**Kick-off: side brush gearmotor for robot vacuums**

A brand that sells robot vacuums and their spares online needs a replaceable gearmotor that turns one side brush. Owners change it with a small screwdriver. Spares travel loose in a padded bag, so the brush's screw must travel with the unit. We plan 300,000 a year. This is a cheap product, and cost decides between equal options.

**Work.** The brush weighs 6 g, reaches 60 mm from its axis and drags with about 0.4 N at its tips. At that drag we want 180 to 240 rpm from 12 V and 1.5 W, and at least 0.11 N m at stall to tear through hair. It should last 700 hours, among dust and hair that must stay out of the drive. The drive's end must stand a 100 N push as the brush is pressed on, a 30 N pull and a 50 N knock from the side.

**Fit.** The brush takes a square of 5.7 mm, 7 mm long, with snap grooves in two sides 3.5 mm from its root and a 1.7 mm screw in the middle. The host has three posts of 6.8 mm for 2.6 mm screws with 6 mm heads. Measured from the brush axis, they stand 17 mm outboard; 17 mm to one side; and 34.5 mm inboard, 17 mm to that same side. The square starts 4.8 mm beyond their faces. Within 18 mm of the brush axis the case may be 14 mm tall, lead excepted. The whole unit must fit 76 x 46 mm in plan and 50 mm along the brush axis, and weigh under 50 g. The host switches the supply through a two-way header at 1.5 mm pitch, rated 1 A, and cuts it at a stall.

**Making.** We assemble in house and have a toolroom. Our suppliers cover stampings, castings, powder metal, mouldings, rubber, turned and cut parts, springs, motors and harnesses.

---

## What the brush asks of the shaft

The drag is 0.4 N x 60 mm = 24 mN m. The header has two ways, which suits a brushed motor and rules out a brushless one without its own driver. I take a 12 V motor of the 310 class, 24.4 mm across and 19 mm long: 5,800 rpm at 1.4 mN m, 6.5 mN m at stall. A reduction of about 28 brings 5,800 rpm into the wanted band.

The knocks are worse than the running load. A 50 N blow at the end of a 7 mm square bends its root with 350 N mm, and the push and the pull each need their own path into the case.

## A low corner over the brush

The motor alone is taller than the 14 mm allowed over the brush, so it must stand to one side. I put it 34.5 mm inboard, level with the third post. Its collar then begins 21 mm from the brush axis.

| Choice | Alternative | Why it loses |
|---|---|---|
| Motor beside the brush | Motor over the brush | 19 mm of motor against 14 mm |
| Spur gears | Worm, at perhaps 45% efficiency | 24 / (28 x 0.45) = 1.9 mN m at the motor, about 2 W |
| Three stages | Two of 10 : 53 | At module 0.5 the wheel is 27.2 mm across, 30 mm with walls, and the posts leave 27.2 mm. At module 0.4 the axes are only 25.2 mm apart, so the motor enters the low corner |
| Plastic case | Aluminium with the same walls | 8 g becomes about 21 g, and the unit 54 g |
| Latches and two screws | Latches alone | They sit 15 mm from the output, so a pull would tip the cover about them |

## Three wheels in 12.5 mm

| Stage | Teeth | Module | Centres | Face |
|---|---|---|---|---|
| 1 | 10 : 38 | 0.4 | 9.57 mm | 1.8 mm |
| 2 | 10 : 31 | 0.5 | 10.22 mm | 2.3 mm |
| 3 | 19 : 45 | 0.5 | 16 mm | 2.8 mm |

The ratio is 3.8 x 3.1 x 2.37 = 27.9. Faces grow with the torque. The wheels lie 0.8 mm apart, so they can float and rock without touching. The last wheel is 23.2 mm across and runs about 0.5 mm from the wall.

At 70% efficiency the drag asks 24 / (27.9 x 0.7) = 1.23 mN m of the motor. That draws about 0.115 A, or 1.4 W, at some 215 rpm. Stall gives 6.5 x 27.9 x 0.7 = 127 mN m. The last pinion then carries about 60 mN m / 4.75 mm = 13 N, and its teeth see 13 / (2.8 x 0.5 x 0.3) = 31 MPa, against about 40 MPa at which moist nylon yields; repeated stalls are to be tested.

Both compound gears turn on fixed 1.5 mm steel pins, pressed into the body and steadied by the cover. Their 1.6 mm bores are 6.4 and 6 mm long, so they rock by no more than about 1 degree.

## One shaft for push, pull and knock

Wheel, journal and square are one acetal moulding. An 8.3 mm journal runs in the cover and a 7.8 mm spigot in the body, about 8 mm apart. At this speed the journal's surface moves at about 93 mm/s, so plain moulded bores do and ball bearings would only add cost.

- **Knock.** 50 N at the tip puts about 100 N on the front bore and 50 N on the rear one. The front bore bears 100 / (8.3 x 1.85) = 6.5 MPa. The square's root sees about 16 MPa at its corners.
- **Push.** The spigot's end meets the body's floor after 0.3 mm at most. Its 18.1 mm² carry 100 N at 5.5 MPa. Ribs and gussets lead the load on to the lugs.
- **Pull.** A land on the wheel bears on a film washer under the cover.

## A seam that must stay shut

The pull tries to lift the cover. The second case screw therefore stands beyond the output, whose axis lies 1.35 mm off the line between the two screws. Two latches hold the cover while the screws go in. With the seam shut they have 0.2 mm of play, so they only share a load once it opens. A leg 1 mm thick bends 0.4 mm over 4.7 mm, a strain of 1.5 x 1 x 0.4 / 4.7² = 2.7%.

A 0.7 mm lip inside the seam keeps hair out and grease in. At the shaft there is a radial gap of 0.1 mm, up to 0.2 mm when the shaft lies to one side, with the washer behind it. But most hairs are 0.05 to 0.1 mm thick and would get through, so a ring of nylon felt stops them on the washer, round the cover's bearing, where it takes nothing from the bore. A rubber seal would drag more. The felt is stuck to the cover and 1.2 mm thick when free. Its space is 0.9 mm high, 1.05 mm when the wheel floats back, and about 1.12 mm at one edge when the shaft also leans in its bores, so a new ring touches all round. The 0.08 mm to spare leaves out the felt's tolerance, set and wear, which must be measured before its thickness is fixed.

The motor has only about 0.1 W to spare for the felt's drag, so the felt may press with 0.9 N at most. With friction of 0.3 on the washer and 0.2 under the spigot, that takes 0.9 x (6.75 x 0.3 + 3.2 x 0.2) = 2.4 mN m at the brush, or 0.10 W. On trial it must keep hair out within the 1.5 W.

## Pieces and how they are made

At 300,000 a year moulds pay for themselves, and a moulded gear needs no cutting. The gears alternate in material, since like plastics wear each other faster.

| Piece | Material | Process | What it asks of the shape |
|---|---|---|---|
| Body, cover | ABS | Injection moulding | 1.4 mm walls, 1 degree draft outside; no slides, as the mould halves shut on each other at the latches |
| Motor pinion | Brass C360 | Turned, then hobbed | Open at both ends |
| First gear | Acetal | Injection moulding | 1.1 mm web, gate marks sunk 0.35 mm |
| Second gear | PA6 | Injection moulding | Pinion cored out, gate marks sunk |
| Output wheel | Acetal | Injection moulding | Cored from behind; slides for the beads |
| Thrust washer | PET film | Die cut | Flat |

## Bought parts and the lead

The motor comes complete, with a knurled shaft and an open rear bearing. Its 6.4 mm pilot centres it in the body, and two M2 screws hold it from inside. They stand at right angles to the line toward the first gear, clear of its wheel. They carry a nylon locking patch, because liquid thread lock would craze the ABS. The gear pins, the felt ring and the case and brush screws are also bought.

A 100 nF capacitor bridges the terminals. Two 1.1 mm wires run over the can to a two-way plug at 1.5 mm pitch, and bend no tighter than three diameters. Glue over the soldered ends takes the tugs. Stall current is 12 V / 25 ohm = 0.48 A.

## Built from the brush side

1. Press the pinion on, with an anvil pin behind the shaft's rear end so that the bushes carry nothing.
2. Solder capacitor and lead, then glue.
3. Press both gear pins into the body.
4. Seat the motor from behind and screw it in from inside.
5. Grease, then drop in first gear, second gear, output wheel and washer.
6. Stick the felt ring into the cover, click the cover on and drive its two screws.
7. Run the unit, then put the brush screw in the square for shipping.

The owner takes off the brush, undoes three host screws and one plug, and changes the whole unit.

## Check against the brief

| Target | Verdict |
|---|---|
| 180 to 240 rpm at the drag | Met by calculation: about 215 rpm, or 210 rpm with the felt at its limit |
| 12 V, 1.5 W | To be measured with the felt ring in place: by calculation about 1.4 W without its drag and 1.49 W with the felt at its limit, at an assumed 70% efficiency |
| Stall of 0.11 N m | Met by calculation with a cold motor: 0.127 N m, or 0.125 N m with the felt at its limit. Not shown warm: copper and ferrite lose about 0.6% per kelvin, so some 20 K use up the margin. Measure it warm, and raise the ratio if it falls short |
| 700 hours | To be tested; motor brushes, gear wear and felt wear decide |
| Hair and dust kept out | To be tested; 1.2 mm of felt in a space of about 1.12 mm at most leaves no open gap behind the shaft's while the felt is new |
| 100 N push | To be tested; body estimated at 30 MPa |
| 30 N pull | To be tested; the near seam may open by about 0.5 mm, within the lip's 0.7 mm |
| 50 N knock | Shaft about 16 MPa, where acetal yields at some 60 MPa, but without the notch at the square's sharp root; shaft and body to be tested |
| 14 mm case within 18 mm of the brush | Met: 12.5 mm |
| 76 x 46 x 50 mm | Met: 68.4 x 40.8 x 43.8 mm |
| Under 50 g | Met by estimate: 41 g, of which the motor is 27 g |
| Brush, posts, header | Met: 5.7 mm square, 7 mm long, beads at 3.5 mm; lugs on the posts' centres, 4.8 mm behind the square; 0.48 A against 1 A |
| Screwdriver change, brush screw included | Met |
| Survives the post in a bag | To be tested |
| Cheap at 300,000 a year | Not costed |

Three tight spots stay open. The cover clears the posts by only 0.1 mm at the seam, which must be worked out with the tolerances of case and host. The small teeth overlap little once all play is used, with a contact ratio estimated at 1.1, so the pin positions need watching, and their tolerance must be set before release. And the latches bend close to what ABS bears, so they suit few openings.

design.py (build123d, millimetres) builds the pieces and their assembly, and ends with product, the parts list, where each made piece names the folder of its shop programs. Its other words: bodies: what moves as one, the first standing still; joins: how the copies of a body hold; joints: a tree, each at 0 in the pose drawn; couples: gears, screws, belts and cables; cables: drawn only; order: each copy with the way it comes from, and how far; show: about six seconds of the product at work; stands: false if it is held, hung or bolted down; mounted: what a wall, door or bench holds; part_of: the larger machine; in_place: wound, tied or threaded where it sits; yearly: how many are made in a year; spec: the ratings, loads, sizes and flows of such a product; drives: what moves each axis; tools: tool points with their payload. Part 1 of 2:

FILE: design.py
"""Side brush gearmotor of a robot vacuum: a brushed 12 V motor and three spur stages in a flat moulded case.

Case coordinates: origin on the motor's axis in the back face, X toward the output, Z along the shafts toward the brush.
"""
from collections import namedtuple
from math import acos, cos, degrees, pi, radians, sin, tan

from build123d import *


# ---------------------------------------------------------------- case
CASE_R = 13.5  # both round ends, at the seam
CASE_T = 12.5  # back face to output face
SEAM_Z = 8.2
SEAM_BREAK = 0.15
EDGE_R = 0.4
COLLAR_H = 4
WALL = 1.4
DRAFT = 1
BORE_DRAFT = 0.5
SHUT_DRAFT = 3  # at the latches, where the halves of a mould shut on each other
LEAD_IN, BREAK, INSIDE_R = 0.3, 0.2, 0.3  # at the mouth of a bore, on small edges, in hidden corners
LIP_T, LIP_H, LIP_PLAY = 0.6, 0.7, 0.1  # the cover's lip in the body's rebate
RIB_T, RIB_H, COVER_RIB_H = 1, 1.6, 1.3
BEARING_RIB_H = 3.2  # round the output's rear bearing, which takes the push on the brush
GUSSET_T, GUSSET_H, GUSSET_LAND, GUSSET_PITCH = 1.3, 5.6, 4, 3.4  # inside the wall, behind each mounting lug
GUSSETS = [(2, 8.5, BEARING_RIB_H), (1, 5.2, RIB_H), (2, 8.5, BEARING_RIB_H)]  # count, length and height at the toe; the pairs run on to the output's bearing
CEILING_Z = CASE_T - WALL
RECESS_D, RECESS_DEPTH = 3.6, 0.7  # in the cover, over the second gear's pin
PAD_T = 0.95  # behind that recess

# ---------------------------------------------------------------- gear train, 27.9 : 1
Stage = namedtuple("Stage", "module pinion wheel face")
FIRST = Stage(0.4, 10, 38, 1.8)
SECOND = Stage(0.5, 10, 31, 2.3)
THIRD = Stage(0.5, 19, 45, 2.8)
PRESSURE_ANGLE = 20
SHIFT = 0.3  # pinions out, wheels in, in modules
PINION_THINNING, WHEEL_THINNING = 0.02, 0.08  # together the backlash of a mesh
TAKE_UP = 0.03  # the axes of the first two meshes stand so much closer, as the teeth push their gears apart within the bores' play
LEVEL_GAP = 0.8  # between one wheel and the next; end float and rocking take 0.6 of it at most
OVERRUN = 0.2  # of a pinion past its wheel
FLOAT = 0.15  # at each end of a gear
FIRST_Z = 2  # underside of the first wheel
SECOND_Z = FIRST_Z + FIRST.face + LEVEL_GAP
THIRD_Z = SECOND_Z + SECOND.face + LEVEL_GAP
RATIO = FIRST.wheel / FIRST.pinion * SECOND.wheel / SECOND.pinion * THIRD.wheel / THIRD.pinion

AB, BC, CD = (s.module * (s.pinion + s.wheel) / 2 - closer for s, closer in ((FIRST, TAKE_UP), (SECOND, TAKE_UP), (THIRD, 0)))
OFFSET = 34.5  # motor axis to output axis
AC = OFFSET - CD
B_ANGLE = degrees(acos((AB**2 + AC**2 - BC**2) / (2 * AB * AC)))
AXIS_A = Vector(0, 0)
AXIS_B = Vector(AB, 0).rotate(Axis.Z, B_ANGLE)
AXIS_C = Vector(AC, 0)
AXIS_D = Vector(OFFSET, 0)

PIN_D, PIN_L = 1.5, 10
PIN_KNURL_D, PIN_KNURL_L, PIN_RIBS = 1.7, 1.4, 10  # its end bites into a hole of PIN_D in the body
PIN_SLIP, PIN_END_PLAY = 1.6, 0.3  # its seat in the cover
GEAR_BORE, HUB_D = 1.6, 3.4
FIRST_HUB_Z, SECOND_HUB_Z = 0.9, -1.3  # a hub's lower end, from its wheel's underside
HUB_TOP = 9.3  # both hubs run up to the cover's seats, so that each gear is guided over four times its pin's diameter
FIRST_HUB_H, SECOND_HUB_H = HUB_TOP - FIRST_Z, HUB_TOP - SECOND_Z
HUB_ROOM = 0.5  # round the post that reaches into the first gear
PIN_Z = 0.8  # floor of both pins' holes
RIM_T, WEB_T = 1.2, 1.1
GATE_SINK = 0.3  # a gate's mark lies so far under the face round it
PINION_L, PINION_BORE = 2.8, 2

# ---------------------------------------------------------------- output
JOURNAL_BORE = 8.5
SPIGOT_BORE, RUNNING_PLAY = 8, 0.2
JOURNAL_D = JOURNAL_BORE - RUNNING_PLAY
JOURNAL_PROUD = 0.5
SPIGOT_D, SPIGOT_Z = SPIGOT_BORE - RUNNING_PLAY, WALL + FLOAT  # its end takes the push on the brush to the body's floor
SPIGOT_BOSS_Z = 5  # top of the body's bearing boss
OUTPUT_CORE_D, OUTPUT_NECK_D = 5.2, 2.2
THRUST_D, THRUST_H = 11.3, 0.3  # the land on the wheel's web
THRUST_Z = THIRD_Z + (THIRD.face + WEB_T) / 2 + THRUST_H
WASHER_D, WASHER_BORE, WASHER_T = 16, 8.7, 0.25
FELT_D, FELT_BORE, FELT_T = 15, 12, 1.2  # round the cover's bearing, against hair; its thickness when free
FELT_Z = THRUST_Z + WASHER_T  # it fills the room from the washer to the cover
SPOKES, SPOKE_SINK = 3, 0.3  # they stand back from the rim's face
SQUARE, SQUARE_L, SQUARE_CORNER = 5.7, 7, 0.5  # the brush's drive
BEAD_Z, BEAD_L, BEAD_H, BEAD_W = 3.5, 1.6, 0.25, 4.4  # detent for the brush's hub, on two flats
SQUARE_Z = CASE_T + JOURNAL_PROUD
TIP_Z = SQUARE_Z + SQUARE_L
DIMPLE_D, DIMPLE_R, DIMPLE_TURN, DIMPLES = 1.4, 2.4, 45, 2  # for the gates, in opposite corners of the square's end
OUTPUT_TURN = 20
BRUSH_SCREW_D, BRUSH_SCREW_L, BRUSH_PILOT = 1.7, 6, 1.35

# ---------------------------------------------------------------- lugs, screw bosses and latches
LUG_D, LUG_T, BOSS_T = 6.8, 4.8, 5
LUG_OUT = CASE_R + 3.5  # middle of every lug and boss
LUG_MOUTH = 4  # a lug's whole face sits on a 6.8 mm post of the host
LUG_HOLE, LUG_LEAD = 3, 1.5  # for a 2.6 mm screw with a 6 mm washer head, at 0.15 N m; depth of the mouth's cone
LUGS = [(OFFSET + LUG_OUT, 0, 0),
        (0, -LUG_OUT, -90), (OFFSET, -LUG_OUT, -90)]
BOSS_TURN = -40  # the second boss stands beyond the output, so that a pull on the brush falls between both case screws
BOSSES = [(8.3, LUG_OUT, 90),
          (OFFSET + LUG_OUT * cos(radians(BOSS_TURN)), LUG_OUT * sin(radians(BOSS_TURN)), BOSS_TURN)]
EAR_T = 1.3
TAB_R, ROOT_R = 0.3, 0.5  # on the edges of lugs, bosses and ears, and where they leave the wall
CASE_SCREW_D, CASE_SCREW_L, CASE_SCREW_HEAD, CASE_SCREW_HEAD_H = 2, 6, 5, 0.8  # wafer head on a flat seat, at 0.08 N m
POCKET_L, POCKET_W, POCKET_DEPTH = 4.2, 1.6, 3.6  # cores the neck of a boss from behind
CASE_PILOT, SCREW_CLEAR = 1.6, 2.4
LATCH_X = 19.6
LOOP_W, LOOP_SLOT, LOOP_T, LOOP_GAP = 9, 5, 1, 0.1
LOOP_TIP_Z, LOOP_BAR, LOOP_ROOT_Z, LOOP_CORNER = 3.8, 1.6, 11.1, 0.5
LEG_PITCH = (LOOP_W + LOOP_SLOT) / 2
RELIEF_Z, RELIEF_W, RELIEF_DEPTH = 10.1, 2.8, 1.3  # a pocket behind each leg lets it bend from this height
BACKING_T = 1  # the cover's wall behind those pockets
CATCH_W, CATCH_H, CATCH_LAND, CATCH_R = 4, 0.65, 1.2, 1  # the bar drops 0.4 behind it
CATCH_PLAY = 0.2  # between catch and bar, with the seam shut
CATCH_Z = LOOP_TIP_Z + LOOP_BAR + CATCH_PLAY

# ---------------------------------------------------------------- motor, 310 class
MOTOR_D, MOTOR_L, CAP_L = 24.4, 19, 2.8
SHAFT_D, SHAFT_OUT = 2, 4.5
SHAFT_HOLE, SHAFT_SUNK = 2.6, 0.3  # in can and end cap; the shaft's rear end lies open in it for the press's anvil
PINION_Z = SHAFT_OUT - PINION_L  # pressed on until it is flush with the shaft's end
KNURL_D, KNURL_RIBS, KNURL_GROOVE = 2.02, 16, 0.18  # the shaft's end, a press fit in the pinion
PILOT_D, PILOT_H, PILOT_PLAY = 6.4, 1.3, 0.05  # the pilot centres the motor
SEAT_PLAY = 0.1  # round legs and pins of the lead
COLLAR_PLAY, ROTOR_FLOAT = 0.2, 0.1  # round the can, and at each end of the armature
MOTOR_HOLES = 17  # two M2 holes
MOTOR_TURN = B_ANGLE + 90  # the screws stand clear of the first wheel
MOTOR_SCREW_D, MOTOR_SCREW_L, MOTOR_THREAD_L = 2, 4, 2
CAN_T, CAP_T = 0.7, 0.7
BUSH_D, BUSH_L, BUSH_PLAY = 5, 2, 0.04
MAGNET_BORE, MAGNET_L = 18.2, 9
STACK_D, STACK_L, STACK_Z = 17.4, 6, -7.7  # the armature and its middle
POLES, POLE_W, SHOE_T, SLOT_W, CORE_D = 3, 2.6, 1.1, 1.6, 5.2
COIL_T, COIL_IN, COIL_OUT = 1.4, 3, 6.6
COMMUTATOR_D, RISER_D, RISER_Z, RISER_T = 4, 6, -12.6, 0.8
CARRIER_H, CARRIER_T = 3, 0.8
LEAF_Z, LEAF_W, LEAF_T = -15.2, 1.6, 0.15  # the brushes
TERMINAL_R, TERMINAL_TURN = 9, 112
TERMINAL_W, TERMINAL_T, TERMINAL_H = 1.4, 0.3, 2.8
NOTCH_TURN, NOTCH_W, NOTCH_DEPTH = 132, 2.6, 0.5  # where the cap is staked
DENT_TURN, DENT_W, DENTS = 71, 2.4, [(-8.4, 1.5), (-11.2, 0.8)]  # press marks in the can: height and length
FRONT_BUSH_Z = PILOT_H - CAP_T - BUSH_L
REAR_BUSH_Z = -MOTOR_L - PILOT_H + CAP_T
DAB_D, DAB_H = 5, 3.4  # glue over each terminal; a round heap
SOLDER_D, SOLDER_H, LEG_OUT = 2.2, 1.15, 0.9  # a bead on each terminal; the capacitor's leg lies in its fork
DISC_D, DISC_T, DISC_Y, LEG_D = 4.4, 1.6, 5.6, 0.5  # the capacitor

# ---------------------------------------------------------------- lead and plug, JST ZH
WIRE_D = 1.1
WIRE_H = 0.75  # over the end cap, at a terminal
PLUG_PITCH, PLUG_W, PLUG_L, PLUG_T = 1.5, 3.7, 5, 2.5
FLANGE_W, FLANGE_L = 4.5, 2.4
WINDOW_Y, WINDOW_W, WINDOW_L = 3.9, 0.6, 0.8
SLIT_W, SLIT_L, SLIT_DEPTH = 0.25, 1.6, 0.3
CAVITY_W, CAVITY_H, CAVITY_L = 1.25, 1.5, 4.5
CONTACT_L, CRIMP_L, HEADER_PIN = 4, 1.4, 0.5
# both wires bend no tighter than three diameters, so the black one swings 1 mm wide round the end cap's rim
BLACK_COURSE = [(21.8, 9.5, -1.5), (16.2, 9.1, -2.2), (11.5, 9.6, -4.5), (8, 10.2, -11), (5.7, 12.4, -17.5), (4.5, 12.4, -18.9), (3, 11.8, -19.7)]
RED_COURSE = [(22, 8.8, -2.6), (17.4, 7.4, -3.5), (14.1, 4.4, -7.4), (13.5, -2.1, -14.5), (12.7, -4.4, -18.4), (10.8, -5.6, -19.8)]
PLUG_AT, PLUG_TURN = Vector(30.7, 8.8, -3.4), 9  # middle of the face where the wires enter

AXIS_HEIGHT = LUG_OUT + LUG_D / 2
SLOPE = tan(radians(DRAFT))
BORE_SLOPE = tan(radians(BORE_DRAFT))
SHUT_SLOPE = tan(radians(SHUT_DRAFT))
ON_BASE = (Align.CENTER, Align.CENTER, Align.MIN)
HANGING = (Align.CENTER, Align.CENTER, Align.MAX)
FROM_ENTRY = (Align.CENTER, Align.MIN, Align.CENTER)


# ---------------------------------------------------------------- sketches
def outline(inset=0):
    """The case seen along the shafts, so far inside its seam."""
    with BuildSketch() as sketch:
        with Locations((OFFSET / 2, 0)):
            SlotCenterToCenter(OFFSET, 2 * (CASE_R - inset))
    return sketch.sketch


def rising(sketch, z):
    """The sketch's faces at that height, looking toward the brush."""
    return [f if f.normal_at().Z > 0 else -f for f in sketch.moved(Pos(0, 0, z)).faces()]


def sinking(sketch, z):
    """The sketch's faces at that height, looking toward the motor."""
    return [-f for f in rising(sketch, z)]


def half_section(*points):
    """A profile of (radius, z) points, to be turned about Z; a third number rounds that corner."""
    with BuildSketch(Plane.XZ) as sketch:
        with BuildLine():
            Polyline([p[:2] for p in points], close=True)
        make_face()
        for r, z, radius in (p for p in points if len(p) == 3):
            fillet(sketch.vertices().sort_by_distance((r, z, 0))[0], radius)
    return sketch.sketch


def tip_radius(module, teeth, shift):
    return module * (teeth / 2 + 1 + shift)


def root_radius(module, teeth, shift):
    return module * (teeth / 2 - 1.25 + shift)


def tooth_gaps(module, teeth, shift, thinning):
    """The gaps of an involute spur gear with rounded roots; one tooth lies on X."""
    alpha = radians(PRESSURE_ANGLE)
    pitch, root = module * teeth / 2, root_radius(module, teeth, shift)
    base, foot, top = pitch * cos(alpha), root + module / 4, tip_radius(module, teeth, shift) + module / 10
    half_tooth = (module * (pi / 2 + 2 * shift * tan(alpha)) - thinning) / (2 * pitch) + tan(alpha) - alpha

    def flank(r, side):
        roll = acos(min(base / r, 1))
        turn = side * (pi / teeth - half_tooth + tan(roll) - roll)
        return r * cos(turn), r * sin(turn)

    start = max(base, foot)
    radii = [start + (top - start) * (k / 5) ** 1.5 for k in range(6)]
    with BuildSketch() as gap:
        with BuildLine():
            ThreePointArc(flank(foot, -1), (root, 0), flank(foot, 1))
            for side in (-1, 1):
                if base > foot:
                    Line(flank(foot, side), flank(base, side))
                Spline([flank(r, side) for r in radii])
            ThreePointArc(flank(top, -1), (top, 0), flank(top, 1))
        make_face()
    with BuildSketch() as gaps:
        with PolarLocations(0, teeth, start_angle=180 / teeth):
            add(gap.sketch)
    return gaps.sketch


def pinion_gaps(stage):
    return tooth_gaps(stage.module, stage.pinion, SHIFT, PINION_THINNING)


def wheel_gaps(stage):
    return tooth_gaps(stage.module, stage.wheel, -SHIFT, WHEEL_THINNING)


def post(diameter, z_root, z_end):
    """A drafted boss of that diameter at its free end, with a fillet at its root; its foot lies inside the wall."""
    root = diameter / 2 + abs(z_end - z_root) * BORE_SLOPE
    foot, z_foot = root + 2 * INSIDE_R, z_root + (BREAK if z_end < z_root else -BREAK)
    with BuildPart() as part:
        revolve(half_section((0, z_foot), (foot, z_foot), (foot, z_root), (root, z_root, INSIDE_R), (diameter / 2, z_end), (0, z_end)), Axis.Z)
    return part.part


def seat(diameter, z_floor, z_mouth, lead=LEAD_IN, slope=0):
    """The room of a bore with a lead-in at its mouth."""
    way, r = (1 if z_mouth > z_floor else -1), diameter / 2
    r_mouth = r + slope * abs(z_mouth - z_floor)
    with BuildPart() as part:
        revolve(half_section((0, z_floor), (r, z_floor), (r_mouth, z_mouth - way * lead), (r_mouth + lead * tan(radians(30)), z_mouth), (0, z_mouth)), Axis.Z)
    return part.part


# ---------------------------------------------------------------- case
def tab(height):
    """A round-ended ear that stands so high on the seam, or a lug or boss that hangs from it; it reaches back into the wall, against X."""
    with BuildPart() as part:
        with BuildSketch() as sketch:
            with Locations((-LUG_D / 2, 0)):
                SlotCenterToCenter(LUG_D, LUG_D)
        extrude((rising if height > 0 else sinking)(sketch.sketch, SEAM_Z), abs(height), taper=DRAFT)
        fillet(part.faces().sort_by(Axis.Z)[-1 if height > 0 else 0].edges(), TAB_R)
    return part.part


def places(rows):
    return [Location((x, y, 0), turn) for x, y, turn in rows]


def catch_width(z):
    """A catch widens toward the seam."""
    return CATCH_W + 2 * (z - CATCH_Z) * SHUT_SLOPE


def catch():
    """A ramp on the body's side, with its square end toward the motor."""
    crest = (CASE_R + CATCH_H, CATCH_Z + CATCH_LAND)
    with BuildPart() as part:
        with BuildSketch(Plane.YZ) as side:
            with BuildLine():
                Polyline((CASE_R - WALL / 3, CATCH_Z), (CASE_R + CATCH_H, CATCH_Z), crest, (CASE_R - SEAM_BREAK, SEAM_Z), (CASE_R - WALL / 3, SEAM_Z), close=True)
            make_face()
            fillet(side.vertices().sort_by_distance((*crest, 0))[0], CATCH_R)
        extrude(amount=CATCH_W, both=True)
        with BuildSketch(Plane.XZ):
            with Locations((0, CATCH_Z)):
                Trapezoid(catch_width(SEAM_Z), SEAM_Z - CATCH_Z, 90 - SHUT_DRAFT, rotation=180, align=(Align.CENTER, Align.MAX))
        extrude(amount=2 * CASE_R, both=True, mode=Mode.INTERSECT)
    return part.part


def gusset(length, toe_h):
    """A web between floor and wall; X points to the lug, whose middle is the origin."""
    heel = CASE_R - WALL / 2 - LUG_OUT
    toe, top = heel - length, WALL + GUSSET_H
    with BuildPart() as part:
        with BuildSketch(Plane.XY.offset(WALL)):
            with Locations((heel, 0)):
                Rectangle(length, GUSSET_T, align=(Align.MAX, Align.CENTER))
        extrude(amount=GUSSET_H, taper=BORE_DRAFT)
        with BuildSketch(Plane.XZ):
            Polygon((toe, WALL + toe_h), (heel - GUSSET_LAND, top), (toe, top), align=None)
        extrude(amount=GUSSET_T, both=True, mode=Mode.SUBTRACT)
    return part.part


def make_body():
    back_r = CASE_R - SEAM_Z * SLOPE
    spigot_boss_d = SPIGOT_BORE + 2 * RIM_T
    with BuildPart() as body:
        extrude(sinking(outline(), SEAM_Z), SEAM_Z, taper=DRAFT)
        chamfer(body.faces().sort_by(Axis.Z)[-1].edges(), SEAM_BREAK)
        fillet(body.faces().sort_by(Axis.Z)[0].edges(), EDGE_R)
        # motor collar, flush with the round end
        with Locations((0, 0, WALL)):
            Cone(back_r - COLLAR_H * SLOPE, back_r + WALL * SLOPE, COLLAR_H + WALL, rotation=(0, 0, 90), align=HANGING)
        fillet(body.faces().sort_by(Axis.Z)[0].edges(), LEAD_IN)
        # mounting lugs, screw bosses and catches
        for rows, height in ((LUGS, LUG_T), (BOSSES, BOSS_T)):
            with Locations(places(rows)):
                add(tab(-height))
            fillet(body.edges(Select.NEW).filter_by_position(Axis.Z, 0, SEAM_Z - 1), ROOT_R)
        with Locations((LATCH_X, 0)), PolarLocations(0, 2):
            add(catch())
        # gear room and the rebate for the cover's lip
        extrude(sinking(outline(WALL), SEAM_Z), SEAM_Z - WALL, taper=DRAFT, mode=Mode.SUBTRACT)
        fillet(body.faces().filter_by(Plane.XY).filter_by_position(Axis.Z, WALL - 0.01, WALL + 0.01).edges(), EDGE_R)
        extrude(sinking(outline(WALL - LIP_T - LIP_PLAY), SEAM_Z), LIP_H + LIP_PLAY, taper=DRAFT, mode=Mode.SUBTRACT)
        # ribs from the output bearing to the wall
        with BuildSketch() as bearing_ribs:
            with Locations(AXIS_D), PolarLocations(0, 2, start_angle=60, angular_range=120):
                Rectangle(2 * CASE_R, RIB_T, align=(Align.MIN, Align.CENTER))
            add(outline(WALL / 2), mode=Mode.INTERSECT)
        extrude(rising(bearing_ribs.sketch, WALL), BEARING_RIB_H, taper=BORE_DRAFT)
        # lower ribs under the second gear, and the gussets behind the lugs
        with BuildSketch() as ribs:
            with Locations(AXIS_D):
                Rectangle(CD, RIB_T, align=(Align.MAX, Align.CENTER))
            with Locations(AXIS_C + Vector(HUB_D / 4, 0)):
                Rectangle(RIB_T, 2 * CASE_R - WALL)
        extrude(rising(ribs.sketch, WALL), RIB_H, taper=BORE_DRAFT)
        for place, (count, length, toe_h) in zip(places(LUGS), GUSSETS):
            with Locations(place), GridLocations(0, GUSSET_PITCH, 1, count):
                add(gusset(length, toe_h))
        # posts for the gear pins, and the output's rear bearing
        for axis, hub_end in ((AXIS_B, FIRST_Z + FIRST_HUB_Z), (AXIS_C, SECOND_Z + SECOND_HUB_Z)):
            with Locations(axis):
                add(post(HUB_D, WALL, hub_end - FLOAT))
                add(seat(PIN_D, PIN_Z, hub_end - FLOAT), mode=Mode.SUBTRACT)
        with Locations(AXIS_D):
            add(post(spigot_boss_d, WALL, SPIGOT_BOSS_Z))
            add(seat(SPIGOT_BORE, WALL, SPIGOT_BOSS_Z, slope=BORE_SLOPE), mode=Mode.SUBTRACT)
        # motor seat with its pilot and screw holes
        add(seat(MOTOR_D + COLLAR_PLAY, 0, -COLLAR_H, slope=BORE_SLOPE), mode=Mode.SUBTRACT)
        add(seat(PILOT_D + PILOT_PLAY, WALL, 0), mode=Mode.SUBTRACT)
        with PolarLocations(MOTOR_HOLES / 2, 2, start_angle=MOTOR_TURN):
            Cylinder(SCREW_CLEAR / 2, WALL, align=ON_BASE, mode=Mode.SUBTRACT)
        # holes of the lugs, and pilots of the case screws
        with Locations(places(LUGS)):
            Cylinder(LUG_HOLE / 2, SEAM_Z, align=ON_BASE, mode=Mode.SUBTRACT)
            with Locations((0, 0, SEAM_Z)):
                Cone(LUG_HOLE / 2, LUG_MOUTH / 2, LUG_LEAD, align=HANGING, mode=Mode.SUBTRACT)
        with Locations(places(BOSSES)):
            add(seat(CASE_PILOT, 0, SEAM_Z), mode=Mode.SUBTRACT)
        with BuildSketch() as pockets:
            with Locations(places(BOSSES)), Locations((CASE_R + POCKET_W / 2 - LUG_OUT, 0)):
                RectangleRounded(POCKET_W, POCKET_L, EDGE_R)
        extrude(rising(pockets.sketch, SEAM_Z - BOSS_T - ROOT_R), POCKET_DEPTH + ROOT_R, taper=DRAFT, mode=Mode.SUBTRACT)
    return body.part


def loop_face(z):
    """How far out a loop's inner face lies at that height."""
    return CASE_R + LOOP_GAP + (SEAM_Z - z) * SHUT_SLOPE


def reliefs():
    """The room behind both legs of a loop, from the lip's edge up."""
    z = SEAM_Z - LIP_H
    with BuildPart() as part:
        with BuildSketch(Plane.XY.offset(z)):
            with Locations((0, loop_face(z))), GridLocations(LEG_PITCH, 0, 2, 1):
                Rectangle(RELIEF_W, RELIEF_DEPTH, align=(Align.CENTER, Align.MAX))
        extrude(amount=RELIEF_Z - z, taper=SHUT_DRAFT)
    return part.part


def loop():
    """The cover's U-shaped latch: two legs, and a bar that drops behind the catch."""
    tip, root = loop_face(LOOP_TIP_Z), loop_face(RELIEF_Z)
    length, bar_z = LOOP_ROOT_Z - LOOP_TIP_Z, LOOP_TIP_Z + LOOP_BAR
    with BuildPart() as part:
        with BuildSketch(Plane.YZ) as side:
            with BuildLine():
                Polyline((tip, LOOP_TIP_Z), (tip + LOOP_T, LOOP_TIP_Z), (loop_face(LOOP_ROOT_Z) + LOOP_T, LOOP_ROOT_Z),
                         (CASE_R - WALL / 3, LOOP_ROOT_Z), (CASE_R - WALL / 3, RELIEF_Z), (root, RELIEF_Z), close=True)
            make_face()
            fillet(side.vertices().sort_by_distance((root, RELIEF_Z, 0))[0], INSIDE_R)
            fillet(side.vertices().group_by(Axis.Y)[-1].sort_by(Axis.X)[-1], EDGE_R)
            chamfer(side.vertices().group_by(Axis.Y)[0].sort_by(Axis.X)[0], LEAD_IN)
        extrude(amount=LOOP_W, both=True)
        with BuildSketch(Plane.XZ) as front:
            with Locations((0, LOOP_TIP_Z)):
                Trapezoid(LOOP_W, length + 1, 90 - DRAFT, align=(Align.CENTER, Align.MIN))
            fillet(front.vertices().group_by(Axis.Y)[0], LOOP_CORNER)
            with Locations((0, bar_z)):
                Trapezoid(LOOP_SLOT + 2 * length * SLOPE, length, 90 - DRAFT, rotation=180, align=(Align.CENTER, Align.MAX), mode=Mode.SUBTRACT)
        extrude(amount=2 * CASE_R, both=True, mode=Mode.INTERSECT)
    return part.part


def make_cover():
    bearing_z, pad_z = THRUST_Z + WASHER_T + FLOAT, CASE_T - RECESS_DEPTH - PAD_T
    with BuildPart() as cover:
        extrude(rising(outline(), SEAM_Z), CASE_T - SEAM_Z, taper=DRAFT)
        fillet(cover.faces().sort_by(Axis.Z)[-1].edges(), EDGE_R)
        # locating lip
        extrude(sinking(outline(WALL - LIP_T), SEAM_Z), LIP_H, taper=DRAFT)
        chamfer(cover.faces().sort_by(Axis.Z)[0].edges(), BREAK)
        # ears for the case screws
        with Locations(places(BOSSES)):
            add(tab(EAR_T))
        fillet(cover.edges(Select.NEW).filter_by_position(Axis.Z, SEAM_Z + TAB_R, CASE_T), ROOT_R)
        # gear room
        extrude(rising(outline(WALL - LIP_H * SLOPE), SEAM_Z - LIP_H), CEILING_Z - SEAM_Z + LIP_H, taper=DRAFT, mode=Mode.SUBTRACT)
        fillet(cover.faces().filter_by(Plane.XY).filter_by_position(Axis.Z, CEILING_Z - 0.01, CEILING_Z + 0.01).sort_by(SortBy.AREA)[-1].edges(), EDGE_R)
        # the wall steps inward behind each leg of a latch
        with BuildSketch() as backing:
            with Locations((LATCH_X, 0)), PolarLocations(0, 2), Locations((0, loop_face(SEAM_Z - LIP_H) - RELIEF_DEPTH)), GridLocations(LEG_PITCH, 0, 2, 1):
                RectangleRounded(RELIEF_W + 2 * BACKING_T, BACKING_T, INSIDE_R, align=(Align.CENTER, Align.MAX))
        extrude(sinking(backing.sketch, CEILING_Z), CEILING_Z - SEAM_Z + LIP_H, taper=BORE_DRAFT)
        # latch loops
        with Locations((LATCH_X, 0)), PolarLocations(0, 2):
            add(reliefs(), mode=Mode.SUBTRACT)
            add(loop())
        # ribs that steady the first gear's seat
        with BuildSketch() as ribs:
            with Locations(AXIS_B):
                Rectangle(RIB_T, 4 * CASE_R)
                Rectangle(4 * CASE_R, RIB_T, align=(Align.MAX, Align.CENTER))
            add(outline(WALL / 2), mode=Mode.INTERSECT)
        extrude(sinking(ribs.sketch, CEILING_Z), COVER_RIB_H)
        # the recess in the face, and the pad behind it
        with Locations(AXIS_C):
            with Locations((0, 0, pad_z)):
                Cone(RECESS_D / 2 + PAD_T, RECESS_D / 2 + PAD_T + CEILING_Z - pad_z, CEILING_Z - pad_z, align=ON_BASE)
            with Locations((0, 0, CASE_T)):
                Cylinder(RECESS_D / 2, RECESS_DEPTH, align=HANGING, mode=Mode.SUBTRACT)
        # blind seats that steady the gear pins and shut them in
        for axis, root in ((AXIS_B, CEILING_Z), (AXIS_C, pad_z)):
            with Locations(axis):
                add(post(HUB_D, root, HUB_TOP + FLOAT))
                add(seat(PIN_SLIP, PIN_Z + PIN_L + PIN_END_PLAY, HUB_TOP + FLOAT), mode=Mode.SUBTRACT)
        # output bearing
        with Locations(AXIS_D):
            add(post(THRUST_D, CEILING_Z, bearing_z))
            add(seat(JOURNAL_BORE, CASE_T, bearing_z), mode=Mode.SUBTRACT)
        # a plain hole through each ear
        with Locations([(x, y, SEAM_Z + EAR_T) for x, y, _ in BOSSES]):
            Hole(SCREW_CLEAR / 2, EAR_T)
    return cover.part


# ---------------------------------------------------------------- gears
def make_motor_pinion():
    bore, tip = PINION_BORE / 2, tip_radius(FIRST.module, FIRST.pinion, SHIFT)
    with BuildPart() as pinion:
        revolve(half_section((bore + BREAK, 0), (tip, 0), (tip, PINION_L), (bore, PINION_L), (bore, BREAK)), Axis.Z)
        chamfer(pinion.edges().filter_by(GeomType.CIRCLE).group_by(SortBy.RADIUS)[-1], BREAK)
        extrude(rising(pinion_gaps(FIRST), 0), PINION_L, mode=Mode.SUBTRACT)
    return pinion.part


def compound_height(driven, driving):
    return driven.face + LEVEL_GAP + driving.face + OVERRUN


def rim_radius(stage):
    """Inside of a wheel's rim."""
    return root_radius(stage.module, stage.wheel, -SHIFT) - RIM_T


def compound_gear(driven, driving, hub_z, hub_h, underside, between, topside):
    """The wheel of one stage with the pinion of the next on top. The three runs of profile lie inside the wheel's rim, between wheel and pinion, and inside the pinion."""
    wheel_tip, pinion_tip = tip_radius(driven.module, driven.wheel, -SHIFT), tip_radius(driving.module, driving.pinion, SHIFT)
    hub, top = HUB_D / 2, compound_height(driven, driving)
    with BuildPart() as gear:
        revolve(half_section((0, hub_z), *underside, (wheel_tip - BREAK, 0), (wheel_tip, BREAK), (wheel_tip, driven.face), *between,
                             (pinion_tip, driven.face), (pinion_tip, top - BREAK), (pinion_tip - BREAK, top), *topside, (hub, hub_h), (0, hub_h)), Axis.Z)
        extrude(rising(wheel_gaps(driven), 0), driven.face, mode=Mode.SUBTRACT)
        extrude(rising(pinion_gaps(driving), driven.face), top, mode=Mode.SUBTRACT)
        add(seat(GEAR_BORE, hub_h, hub_z), mode=Mode.SUBTRACT)
    return gear.part


def make_first_gear():  # its web is dished from both sides, which sinks the gates' marks, and the body's post reaches into it
    hub, rim, inner = HUB_D / 2, rim_radius(FIRST), tip_radius(SECOND.module, SECOND.pinion, SHIFT) + HUB_ROOM
    web_z, web_top = (FIRST.face - WEB_T) / 2, (FIRST.face + WEB_T) / 2
    return compound_gear(FIRST, SECOND, FIRST_HUB_Z, FIRST_HUB_H,
                         underside=[(hub + HUB_ROOM, FIRST_HUB_Z, INSIDE_R), (hub + HUB_ROOM, web_z), (rim, web_z, INSIDE_R), (rim, 0)],
                         between=[(rim, FIRST.face), (rim, web_top, INSIDE_R), (inner, web_top, INSIDE_R), (inner, FIRST.face)],
                         topside=[(hub, compound_height(FIRST, SECOND), BREAK)])


def make_second_gear():  # its pinion is cored out, and the cover's seat reaches into it; a step in the pinion's rim sinks the gates' marks
    root = root_radius(THIRD.module, THIRD.pinion, SHIFT)
    hub, rim, inner, step = HUB_D / 2, rim_radius(SECOND), root - RIM_T, root - BREAK
    web_z, top = SECOND.face - WEB_T, compound_height(SECOND, THIRD)
    lean = (top - SECOND.face) * BORE_SLOPE
    return compound_gear(SECOND, THIRD, SECOND_HUB_Z, SECOND_HUB_H,
                         underside=[(hub, SECOND_HUB_Z), (hub, web_z, INSIDE_R), (rim, web_z, INSIDE_R), (rim, 0)],
                         between=[],
                         topside=[(step, top), (step - GATE_SINK / 2, top - GATE_SINK), (inner, top - GATE_SINK),
                                  (inner - lean, SECOND.face, INSIDE_R), (hub + lean, SECOND.face, INSIDE_R)])


def make_output_wheel():
    """Wheel, journal and square in one; heights are the case's."""
    tip, rim = tip_radius(THIRD.module, THIRD.wheel, -SHIFT), rim_radius(THIRD)
    top, web_top = THIRD_Z + THIRD.face, THRUST_Z - THRUST_H
    web_z, end, spigot, journal = web_top - WEB_T, SPIGOT_Z, SPIGOT_D / 2, JOURNAL_D / 2
    core, neck, screw_tip = OUTPUT_CORE_D / 2, OUTPUT_NECK_D / 2, TIP_Z - BRUSH_SCREW_L
    with BuildPart() as wheel:
        revolve(half_section((0, end), (spigot - LEAD_IN, end), (spigot, end + LEAD_IN),
                             (spigot + (web_z - end) * BORE_SLOPE, web_z, INSIDE_R), (rim, web_z, INSIDE_R), (rim, THIRD_Z), (tip - BREAK, THIRD_Z), (tip, THIRD_Z + BREAK),
                             (tip, top), (rim, top), (rim, web_top, INSIDE_R), (THRUST_D / 2, web_top), (THRUST_D / 2, THRUST_Z), (journal, THRUST_Z),
                             (journal, SQUARE_Z - BREAK), (journal - BREAK, SQUARE_Z), (0, SQUARE_Z)), Axis.Z)
        extrude(rising(wheel_gaps(THIRD), THIRD_Z), THIRD.face, mode=Mode.SUBTRACT)
        # spokes under the web
        with BuildSketch(Plane.XY.offset(THIRD_Z + SPOKE_SINK)):
            with PolarLocations(0, SPOKES):
                Rectangle(rim + RIM_T / 2, RIB_T, align=(Align.MIN, Align.CENTER))
        extrude(amount=web_z - THIRD_Z - SPOKE_SINK)
        # the square with its two beads
        with BuildSketch(Plane.XY.offset(SQUARE_Z)):
            RectangleRounded(SQUARE, SQUARE, SQUARE_CORNER)
        extrude(amount=SQUARE_L, taper=BORE_DRAFT)
        chamfer(wheel.faces().sort_by(Axis.Z)[-1].edges(), LEAD_IN)
        bead_r = (BEAD_L**2 / 4 + BEAD_H**2) / (2 * BEAD_H)
        with BuildSketch(Plane.XZ):
            with Locations((0, SQUARE_Z + BEAD_Z)), GridLocations(SQUARE + 2 * (BEAD_H - bead_r - BEAD_Z * BORE_SLOPE), 0, 2, 1):
                Circle(bead_r)
        extrude(amount=BEAD_W / 2, both=True)
        # cored from behind, up to the pilot of the brush screw
        revolve(half_section((0, end), (core + (CEILING_Z - end) * BORE_SLOPE, end), (core, CEILING_Z), (neck, SQUARE_Z), (neck - (screw_tip - SQUARE_Z) * SLOPE, screw_tip), (0, screw_tip)),
                Axis.Z, mode=Mode.SUBTRACT)
        add(seat(BRUSH_PILOT, screw_tip, TIP_Z, lead=2 * LEAD_IN), mode=Mode.SUBTRACT)
        # dimples for the gates
        with Locations((0, 0, TIP_Z)), PolarLocations(DIMPLE_R, DIMPLES, start_angle=DIMPLE_TURN):
            Cylinder(DIMPLE_D / 2, GATE_SINK, align=HANGING, mode=Mode.SUBTRACT)
    return wheel.part


def make_thrust_washer():
    with BuildPart() as washer:
        with BuildSketch():
            Circle(WASHER_D / 2)
            Circle(WASHER_BORE / 2, mode=Mode.SUBTRACT)
        extrude(amount=WASHER_T)
    return washer.part


# ---------------------------------------------------------------- standard parts
def make_gear_pin():  # ground, with a straight knurl at its lower end
    with BuildPart() as pin:
        Cylinder(PIN_D / 2, PIN_L, align=ON_BASE)
        chamfer(pin.edges().filter_by(GeomType.CIRCLE), BREAK)
        with BuildSketch(Plane.XY.offset(BREAK)):
            with PolarLocations(PIN_KNURL_D / 2 - BREAK, PIN_RIBS):
                RegularPolygon(BREAK, 4)
        extrude(amount=PIN_KNURL_L)
    return pin.part


def cross_recess(d, top, depth):
    with BuildPart() as recess:
        for plane in (Plane.XZ, Plane.YZ):
            with BuildSketch(plane):
                with Locations((0, top)):
                    Trapezoid(d, depth, 60, rotation=180, align=(Align.CENTER, Align.MIN))
            extrude(amount=d / 9, both=True)
    return recess.part


def pan_screw(d, length, head_d, head_h, point_d, point_l):
    """A pan head screw; its shank points to -Z."""
    with BuildPart() as screw:
        revolve(half_section((0, -length), (point_d / 2, -length), (d / 2, point_l - length), (d / 2, 0), (head_d / 2, 0), (head_d / 2, head_h), (0, head_h)), Axis.Z)
        fillet(screw.faces().sort_by(Axis.Z)[-1].edges(), head_h / 2)
        add(cross_recess(d, head_h, 0.55 * d), mode=Mode.SUBTRACT)
    return screw.part


def make_motor_screw():  # ISO 7045 M2 x 4
    return pan_screw(MOTOR_SCREW_D, MOTOR_SCREW_L, 4, 1.6, 1.5, 0.25)


def make_case_screw():  # thread-forming, wafer head, 2 x 6
    return pan_screw(CASE_SCREW_D, CASE_SCREW_L, CASE_SCREW_HEAD, CASE_SCREW_HEAD_H, CASE_SCREW_D - 2 * LEAD_IN, 2 * LEAD_IN)


def make_brush_screw():  # thread-forming, 1.7 x 6
    return pan_screw(BRUSH_SCREW_D, BRUSH_SCREW_L, 3.2, 1.4, 0.3, 1.35)


def make_felt_ring():  # as pressed between washer and cover
    return ring(FELT_D, FELT_BORE, CEILING_Z - FELT_Z)


# ---------------------------------------------------------------- the bought motor; its front face is z = 0
def make_motor_can():
    r, pilot, bush, mouth = MOTOR_D / 2, PILOT_D / 2, BUSH_D / 2, CAP_L - MOTOR_L
    hole = SHAFT_HOLE / 2
    with BuildPart() as can:
        revolve(half_section((hole, PILOT_H), (pilot - LEAD_IN, PILOT_H), (pilot, PILOT_H - LEAD_IN), (pilot, 0), (r, 0), (r, mouth + SEAM_BREAK), (r - SEAM_BREAK, mouth),
                             (r - CAN_T, mouth), (r - CAN_T, -CAN_T), (pilot, -CAN_T), (pilot, FRONT_BUSH_Z), (bush, FRONT_BUSH_Z),
                             (bush, PILOT_H - CAP_T), (hole, PILOT_H - CAP_T)), Axis.Z)
        fillet(can.edges().filter_by(GeomType.CIRCLE).group_by(SortBy.RADIUS)[-1].sort_by(Axis.Z)[-1], CAN_T)
        # two drawn and tapped collars
        with PolarLocations(MOTOR_HOLES / 2, 2, start_angle=MOTOR_TURN):
            Cylinder(MOTOR_SCREW_D / 2 + CAN_T, MOTOR_THREAD_L, align=HANGING)
            Cylinder(MOTOR_SCREW_D / 2, MOTOR_THREAD_L, align=HANGING, mode=Mode.SUBTRACT)
        for z, length in DENTS:
            with Locations((0, 0, z)), PolarLocations(r, 2, start_angle=DENT_TURN):
                Box(CAN_T * 2 / 3, DENT_W, length, mode=Mode.SUBTRACT)
    return can.part


def make_motor_cap():
    r, pilot, bush, mouth = MOTOR_D / 2, PILOT_D / 2, BUSH_D / 2, CAP_L - MOTOR_L
    boss, floor, hole = -MOTOR_L - PILOT_H, CAP_T - MOTOR_L, SHAFT_HOLE / 2
    with BuildPart() as cap:
        revolve(half_section((hole, boss), (pilot - LEAD_IN, boss), (pilot, boss + LEAD_IN), (pilot, -MOTOR_L), (r - SEAM_BREAK, -MOTOR_L), (r, SEAM_BREAK - MOTOR_L),
                             (r, mouth - SEAM_BREAK), (r - SEAM_BREAK, mouth), (r - CAN_T, mouth), (r - CAN_T, floor), (bush, floor),
                             (bush, REAR_BUSH_Z), (hole, REAR_BUSH_Z)), Axis.Z)
        # staking notches in the rim, each with its dent
        with Locations((0, 0, -MOTOR_L)), PolarLocations(r, 2, start_angle=NOTCH_TURN):
            Box(4 * CAN_T, NOTCH_W, 2 * NOTCH_DEPTH, mode=Mode.SUBTRACT)
            with Locations((0, 0, 0.6 * CAP_L)):
                Box(CAN_T / 2, NOTCH_W * 2 / 3, CAP_L / 3, mode=Mode.SUBTRACT)
        # windows round the terminals
        with Locations((0, 0, -MOTOR_L)), PolarLocations(TERMINAL_R, 2, start_angle=TERMINAL_TURN):
            Box(TERMINAL_T + 2 * CARRIER_T, TERMINAL_W + 2 * CARRIER_T, CAP_T, align=ON_BASE, mode=Mode.SUBTRACT)
    return cap.part


def make_motor_brush_carrier():
    floor = CAP_T - MOTOR_L
    with BuildPart() as carrier:
        with Locations((0, 0, floor)):
            Cylinder(MOTOR_D / 2 - CAN_T, CARRIER_H, align=ON_BASE)
            Cylinder(BUSH_D / 2, CARRIER_H, align=ON_BASE, mode=Mode.SUBTRACT)
        with Locations((0, 0, floor + CARRIER_T)):
            Cylinder(MOTOR_D / 2 - CAN_T - CARRIER_T, CARRIER_H, align=ON_BASE, mode=Mode.SUBTRACT)
        with Locations((0, 0, -MOTOR_L)), PolarLocations(TERMINAL_R, 2, start_angle=TERMINAL_TURN):
            Box(TERMINAL_T + 2 * CARRIER_T, TERMINAL_W + 2 * CARRIER_T, CAP_L, align=ON_BASE)
            Box(TERMINAL_T, TERMINAL_W, CAP_L, align=ON_BASE, mode=Mode.SUBTRACT)
    return carrier.part


def make_motor_brush():  # a forked terminal with the leaf that lies on the commutator
    touch = COMMUTATOR_D / 2 - 0.02
    with BuildPart() as brush:
        with Locations((TERMINAL_R, 0, -MOTOR_L - TERMINAL_H)):
            Box(TERMINAL_T, TERMINAL_W, MOTOR_L + TERMINAL_H + LEAF_Z, align=ON_BASE)
        with BuildSketch(Plane.XY.offset(LEAF_Z)):
            with Locations((TERMINAL_R, -TERMINAL_W / 2)):
                Rectangle(TERMINAL_T, TERMINAL_W / 2 + touch + LEAF_T, align=(Align.CENTER, Align.MIN))
            with Locations((TERMINAL_R, touch)):
                Rectangle(TERMINAL_R + COMMUTATOR_D / 3, LEAF_T, align=(Align.MAX, Align.MIN))
        extrude(amount=LEAF_W / 2, both=True)
        with BuildSketch(Plane.YZ.offset(TERMINAL_R)):
            with Locations((0, -MOTOR_L - DISC_T / 2)):
                Circle(LEG_D / 2 + SEAT_PLAY / 2)
                Rectangle(LEG_D + SEAT_PLAY, TERMINAL_H, align=(Align.CENTER, Align.MAX))
        extrude(amount=TERMINAL_T, both=True, mode=Mode.SUBTRACT)
    return brush.part


def ring(outer_d, bore, length):
    with BuildPart() as part:
        with BuildSketch():
            Circle(outer_d / 2)
            Circle(bore / 2, mode=Mode.SUBTRACT)
        extrude(amount=length)
    return part.part


def make_motor_magnet():
    return ring(MOTOR_D - 2 * CAN_T, MAGNET_BORE, MAGNET_L)


def make_motor_bush():
    return ring(BUSH_D, SHAFT_D + BUSH_PLAY, BUSH_L)


def make_motor_spacer():  # between the armature and the front bush
    return ring(COMMUTATOR_D, SHAFT_D, FRONT_BUSH_Z - ROTOR_FLOAT - STACK_Z - STACK_L / 2)


def make_motor_shaft():
    with BuildPart() as shaft:
        with Locations((0, 0, SHAFT_OUT)):
            Cylinder(SHAFT_D / 2, SHAFT_OUT + MOTOR_L + PILOT_H - SHAFT_SUNK, align=HANGING)
        chamfer(shaft.edges().filter_by(GeomType.CIRCLE), BREAK)
        with BuildSketch(Plane.XY.offset(PINION_Z)):
            Circle(KNURL_D / 2)
        extrude(amount=PINION_L - BREAK)
        with BuildSketch(Plane.XY.offset(PINION_Z)):
            with PolarLocations(KNURL_D / 2, KNURL_RIBS):
                Rectangle(KNURL_GROOVE, KNURL_GROOVE, rotation=45)
        extrude(amount=SHAFT_OUT, mode=Mode.SUBTRACT)
    return shaft.part


def make_motor_armature():  # a stack of three-pole laminations
    with BuildPart() as stack:
        with BuildSketch():
            Circle(STACK_D / 2)
            Circle(STACK_D / 2 - SHOE_T, mode=Mode.SUBTRACT)
            with PolarLocations(STACK_D / 2, POLES, start_angle=180 / POLES):
                Rectangle(4 * SHOE_T, SLOT_W, mode=Mode.SUBTRACT)
            with PolarLocations(0, POLES):
                Rectangle((STACK_D - SHOE_T) / 2, POLE_W, align=(Align.MIN, Align.CENTER))
            Circle(CORE_D / 2)
            Circle(SHAFT_D / 2, mode=Mode.SUBTRACT)
        extrude(amount=STACK_L / 2, both=True)
    return stack.part


def make_motor_coil():
    with BuildPart() as coil:
        with BuildSketch(Plane.YZ.offset(COIL_IN)):
            RectangleRounded(POLE_W + 2 * COIL_T, STACK_L + 2 * COIL_T, COIL_T)
            Rectangle(POLE_W, STACK_L, mode=Mode.SUBTRACT)
        extrude(amount=COIL_OUT - COIL_IN)
    return coil.part


def make_motor_commutator():
    end, r = REAR_BUSH_Z + BUSH_L + ROTOR_FLOAT, COMMUTATOR_D / 2
    with BuildPart() as commutator:
        revolve(half_section((SHAFT_D / 2, end), (r, end), (r, RISER_Z - RISER_T), (RISER_D / 2, RISER_Z - RISER_T), (RISER_D / 2, RISER_Z), (r, RISER_Z),
                             (r, STACK_Z - STACK_L / 2), (SHAFT_D / 2, STACK_Z - STACK_L / 2)), Axis.Z)
        with Locations((0, 0, end)), PolarLocations(r, POLES):
            Box(2 * TERMINAL_T, TERMINAL_T, RISER_Z - RISER_T - end, align=ON_BASE, mode=Mode.SUBTRACT)
    return commutator.part


# ---------------------------------------------------------------- lead; on the end cap X runs through the terminals and z = 0 is the cap's face
def make_capacitor():  # a ceramic disc that lies on the end cap
    knee = TERMINAL_R / 2
    with BuildPart() as capacitor:
        with Locations((0, DISC_Y, 0)):
            Cylinder(DISC_D / 2, DISC_T, align=HANGING)
        fillet(capacitor.edges().filter_by(GeomType.CIRCLE), DISC_T / 4)
        for side in (-1, 1):
            with BuildLine() as leg:
                FilletPolyline((side * DISC_D / 4, DISC_Y, -DISC_T / 2), (side * knee, DISC_Y, -DISC_T / 2), (side * knee, 0, -DISC_T / 2),
                               (side * (TERMINAL_R + LEG_OUT), 0, -DISC_T / 2), radius=2 * LEG_D)
            with BuildSketch(Plane(leg.line @ 0, z_dir=leg.line % 0)):
                Circle(LEG_D / 2)
            sweep(path=leg.line)
    return capacitor.part


def terminal_room(play, leg_length):
    """What a terminal, its wire and the capacitor's leg take up."""
    with BuildPart() as room:
        Box(TERMINAL_T, TERMINAL_W, TERMINAL_H, align=HANGING)
        with BuildSketch(Plane.XZ.offset(TERMINAL_W / 2)):
            with Locations((0, -WIRE_H)):
                Circle(WIRE_D / 2 + play)
        extrude(amount=DAB_D)
        with BuildSketch(Plane.YZ.offset(-DAB_D)):
            with Locations((0, -DISC_T / 2)):
                Circle(LEG_D / 2 + play)
        extrude(amount=DAB_D + leg_length)
    return room.part


def make_solder_joint():
    with BuildPart() as joint:
        with Locations((0, 0, -SOLDER_H)):
            Sphere(SOLDER_D / 2, rotation=(0, 0, 45))
        add(terminal_room(0, SOLDER_D), mode=Mode.SUBTRACT)
    return joint.part


def make_glue_dab():
    """Strain relief over the minus terminal."""
    with BuildPart() as dab:
        with BuildSketch(Plane.XZ):
            with BuildLine():
                Spline((DAB_D / 2, 0), (DAB_D / 3, -DAB_H / 3), (DAB_D / 5, -0.8 * DAB_H), (0, -DAB_H), tangents=((-1, -1), (-1, 0)))
                Polyline((0, -DAB_H), (0, 0), (DAB_D / 2, 0))
            make_face()
        revolve(axis=Axis.Z)
        with Locations((0, 0, -SOLDER_H)):
            Sphere(SOLDER_D / 2, rotation=(0, 0, 45), mode=Mode.SUBTRACT)
        add(terminal_room(SEAT_PLAY / 2, SOLDER_D / 2), mode=Mode.SUBTRACT)
    return dab.part


def make_second_glue_dab():  # over the plus terminal
    with BuildPart() as dab:
        add(make_glue_dab())
        mirror(about=Plane.YZ, mode=Mode.REPLACE)
    return dab.part


def make_plug_housing():
    """JST ZHR-2. The wires enter at y = 0, the header's pins at the other end; the lances look toward +Z."""
    with BuildPart() as housing:
        Box(PLUG_W, PLUG_L, PLUG_T, align=FROM_ENTRY)
        chamfer(housing.faces().sort_by(Axis.Y)[-1].edges(), BREAK)
        Box(FLANGE_W, FLANGE_L, PLUG_T, align=FROM_ENTRY)
        with GridLocations(PLUG_PITCH, 0, 2, 1):
            Box(CAVITY_W, CAVITY_L, CAVITY_H, align=FROM_ENTRY, mode=Mode.SUBTRACT)
            Box(HEADER_PIN + SEAT_PLAY, PLUG_L, HEADER_PIN + SEAT_PLAY, align=FROM_ENTRY, mode=Mode.SUBTRACT)
        # latch windows
        with BuildSketch(Plane.XY.offset(PLUG_T / 2)):
            with Locations((0, WINDOW_Y)), GridLocations(PLUG_PITCH, 0, 2, 1):
                Rectangle(WINDOW_W, WINDOW_L)
        extrude(amount=-PLUG_T / 2, mode=Mode.SUBTRACT)
        # slits between and beside the lances
        with BuildSketch(Plane.XY.offset(PLUG_T / 2)):
            with Locations((0, FLANGE_L)):
                Rectangle(2 * SLIT_W, SLIT_L)
                with GridLocations(2 * PLUG_PITCH, 0, 2, 1):
                    Rectangle(SLIT_W, SLIT_L)
        extrude(amount=-SLIT_DEPTH, mode=Mode.SUBTRACT)
    return housing.part

def make_plug_contact():  # JST SZH-002T
    with BuildPart() as contact:
        Box(CAVITY_W, CONTACT_L, CAVITY_H, align=FROM_ENTRY)
        with BuildSketch(Plane.XZ):
            Circle(WIRE_D / 2)
        extrude(amount=-CRIMP_L, mode=Mode.SUBTRACT)
        with Locations((0, CONTACT_L / 2, 0)):
            Box(HEADER_PIN, CONTACT_L / 2, HEADER_PIN, align=FROM_ENTRY, mode=Mode.SUBTRACT)
    return contact.part


# ---------------------------------------------------------------- places
def meshing(turn, stage, wheel_axis, pinion_axis):
    """How far a pinion is turned when its wheel is turned by so much."""
    line = -(pinion_axis - wheel_axis).get_signed_angle(Vector(1, 0), Vector(0, 0, 1))
    return line + 180 + 180 / stage.pinion - (turn - line) * stage.wheel / stage.pinion


SECOND_TURN = meshing(OUTPUT_TURN, THIRD, AXIS_D, AXIS_C)
FIRST_TURN = meshing(SECOND_TURN, SECOND, AXIS_C, AXIS_B)
ROTOR_TURN = meshing(FIRST_TURN, FIRST, AXIS_B, AXIS_A)

CASE = Plane((0, 0, AXIS_HEIGHT), x_dir=(0, 1, 0), z_dir=(1, 0, 0)).location
ROTOR = CASE * Rot(0, 0, ROTOR_TURN)
OUTPUT = CASE * Pos(AXIS_D) * Rot(0, 0, OUTPUT_TURN)
END_CAP = CASE * Pos(0, 0, -MOTOR_L) * Rot(0, 0, TERMINAL_TURN)
PLUG = Pos((CASE * Pos(PLUG_AT)).position) * Rot(0, 0, PLUG_TURN)
CONTACTS = [PLUG * Pos(side * PLUG_PITCH / 2, CAVITY_L - CONTACT_L, 0) for side in (-1, 1)]
TERMINALS = [END_CAP * Pos(side * TERMINAL_R, 0) for side in (1, -1)]


def spot(place, *point):
    """A point of that place in the product's frame."""
    return (place * Pos(*point)).position


def lead(contact, course, terminal, finish):
    """A wire from a plug contact, along a course in the case's coordinates, to a motor terminal."""
    points = [spot(contact, 0, CRIMP_L, 0), spot(contact, 0, -CRIMP_L, 0), *(spot(CASE, *p) for p in course),
              spot(terminal, 0, -(DAB_D + WIRE_D) / 2, -WIRE_H), spot(terminal, 0, -TERMINAL_W / 2, -WIRE_H)]
    ways = [((b - a).normalized() + (c - b).normalized()).normalized() for a, b, c in zip(points, points[1:], points[2:])]
    first, last = (points[1] - points[0]).normalized(), (points[-1] - points[-2]).normalized()
    return {"d": WIRE_D, "finish": finish, "through": [["case", list(p), list(w)] for p, w in zip(points, [first, first, *ways[1:-1], last, last])]}


if __name__ == "__main__":
    gear_pin, motor_screw, case_screw = make_gear_pin(), make_motor_screw(), make_case_screw()
    bush, motor_brush, coil = make_motor_bush(), make_motor_brush(), make_motor_coil()
    solder, contact = make_solder_joint(), make_plug_contact()
    assembly = Compound(children=[
        CASE * make_body(),  # Body-1
        CASE * make_cover(),  # Cover-1
        ROTOR * Pos(0, 0, PINION_Z) * make_motor_pinion(),  # Motor pinion-1
        CASE * Pos(AXIS_B) * Pos(0, 0, FIRST_Z) * Rot(0, 0, FIRST_TURN) * make_first_gear(),  # First gear-1
        CASE * Pos(AXIS_C) * Pos(0, 0, SECOND_Z) * Rot(0, 0, SECOND_TURN) * make_second_gear(),  # Second gear-1
        OUTPUT * make_output_wheel(),  # Output wheel-1
        OUTPUT * Pos(0, 0, THRUST_Z) * make_thrust_washer(),  # Thrust washer-1
        CASE * Pos(AXIS_D) * Pos(0, 0, FELT_Z) * make_felt_ring(),  # Felt ring-1
        OUTPUT * Pos(0, 0, TIP_Z) * make_brush_screw(),  # Brush screw-1
        *[CASE * Pos(axis) * Pos(0, 0, PIN_Z) * gear_pin for axis in (AXIS_B, AXIS_C)],  # Gear pin
        *[CASE * Pos(0, 0, WALL) * place * motor_screw for place in PolarLocations(MOTOR_HOLES / 2, 2, MOTOR_TURN)],  # Motor screw
        *[CASE * Pos(x, y, SEAM_Z + EAR_T) * case_screw for x, y, _ in BOSSES],  # Case screw
        CASE * make_motor_can(),  # Motor can-1
        CASE * make_motor_cap(),  # Motor cap-1
        CASE * make_motor_brush_carrier(),  # Motor brush carrier-1
        CASE * Pos(0, 0, STACK_Z - MAGNET_L / 2) * make_motor_magnet(),  # Motor magnet-1
        *[CASE * Pos(0, 0, z) * bush for z in (FRONT_BUSH_Z, REAR_BUSH_Z)],  # Motor bush
        *[CASE * place * motor_brush for place in PolarLocations(0, 2, TERMINAL_TURN)],  # Motor brush
        ROTOR * make_motor_shaft(),  # Motor shaft-1
        ROTOR * Pos(0, 0, STACK_Z) * make_motor_armature(),  # Motor armature-1
        *[ROTOR * Pos(0, 0, STACK_Z) * place * coil for place in PolarLocations(0, POLES)],  # Motor coil
        ROTOR * Pos(0, 0, STACK_Z + STACK_L / 2) * make_motor_spacer(),  # Motor spacer-1
        ROTOR * make_motor_commutator(),  # Motor commutator-1
        END_CAP * make_capacitor(),  # Capacitor-1
        *[place * solder for place in TERMINALS],  # Solder joint
        TERMINALS[0] * make_glue_dab(),  # Glue dab-1
        TERMINALS[1] * make_second_glue_dab(),  # Second glue dab-1
        PLUG * make_plug_housing(),  # Plug housing-1
        *[place * contact for place in CONTACTS],  # Plug contact
    ])

MOTOR = "brushed DC motor, 310 class, 12 V 1.5 W, 25 ohm, 5800 rpm at 1.4 mN m, knurled 2 mm shaft, open rear bearing"
GLUE = "yellow fixing adhesive for electronics, one dab"
PLUG_NAME = "JST ZHR-2 plug with SZH-002T crimp contacts, 50 V 1 A"
STATOR = ["Motor can-1", "Motor cap-1", "Motor brush carrier-1", "Motor magnet-1", "Motor bush-1", "Motor bush-2", "Motor brush-1", "Motor brush-2"]
ARMATURE = ["Motor shaft-1", "Motor armature-1", "Motor coil-1", "Motor coil-2", "Motor coil-3", "Motor spacer-1", "Motor commutator-1"]
MOTOR_RPM, RUNNING_TORQUE, STALL_TORQUE, EFFICIENCY = 5800, 0.0014, 0.0065, 0.7  # N m at the motor
FRONT, BACK = [1, 0, 0], [-1, 0, 0]
WIRE_SIDE = list(spot(PLUG, 0, -1, 0) - PLUG.position)
SHAFT_TIP = list(spot(OUTPUT, 0, 0, TIP_Z))


def hinge(name, body, axis, z):
    return {"name": name, "type": "hinge", "on": "case", "moves": body, "at": list(spot(CASE, axis.X, axis.Y, z)), "axis": FRONT}


product = {
    "name": "Robot vacuum side brush gearmotor",
    "yearly": 300000,
    "part_of": "robot vacuum",
    "stands": False,
    "mounted": ["Body-1"],  # only its three lugs are held, each on a post of the host and under a screw
    "pieces": {
        "Body": {"folder": "body", "material": "ABS", "finish": "#111013 plastic"},
        "Cover": {"folder": "cover", "material": "ABS", "finish": "#111013 plastic"},
        "Motor pinion": {"folder": "motor_pinion", "material": "brass C360", "finish": "brass"},
        "First gear": {"folder": "first_gear", "material": "acetal (POM)", "finish": "white plastic"},
        "Second gear": {"folder": "second_gear", "material": "PA6", "finish": "#e6dfc8 plastic"},
        "Output wheel": {"folder": "output_wheel", "material": "acetal (POM)", "finish": "#7dbb84 plastic"},
        "Thrust washer": {"folder": "thrust_washer", "material": "PET", "finish": "#d9d9d2 plastic"},
        "Gear pin": {"bought": f"hardened and ground pin {PIN_D} x {PIN_L}, one end straight-knurled", "material": "bearing steel 100Cr6", "finish": "steel", "grams": 0.14},
        "Motor screw": {"bought": f"ISO7045 M{MOTOR_SCREW_D}x{MOTOR_SCREW_L} with nylon locking patch", "finish": "zinc steel"},  # liquid thread lock would craze the ABS
        "Case screw": {"bought": f"thread-forming screw for plastics {CASE_SCREW_D} x {CASE_SCREW_L}, wafer head {CASE_SCREW_HEAD} x {CASE_SCREW_HEAD_H}, cross recess", "material": "bolt steel 23MnB4",
                       "finish": "blackened steel", "grams": 0.25,
                       "threads": [{"male": True, "d": CASE_SCREW_D, "pitch": -0.8, "from": [0, 0, 0], "to": [0, 0, -CASE_SCREW_L]}]},
        "Brush screw": {"bought": f"TAPPING {BRUSH_SCREW_D}x{BRUSH_SCREW_L}", "finish": "blackened steel"},
        "Felt ring": {"bought": f"soft nylon felt ring {FELT_D} x {FELT_BORE} x {FELT_T}, die cut, one face self-adhesive", "material": "PA6", "finish": "#8f8b84 plastic", "grams": 0.02},
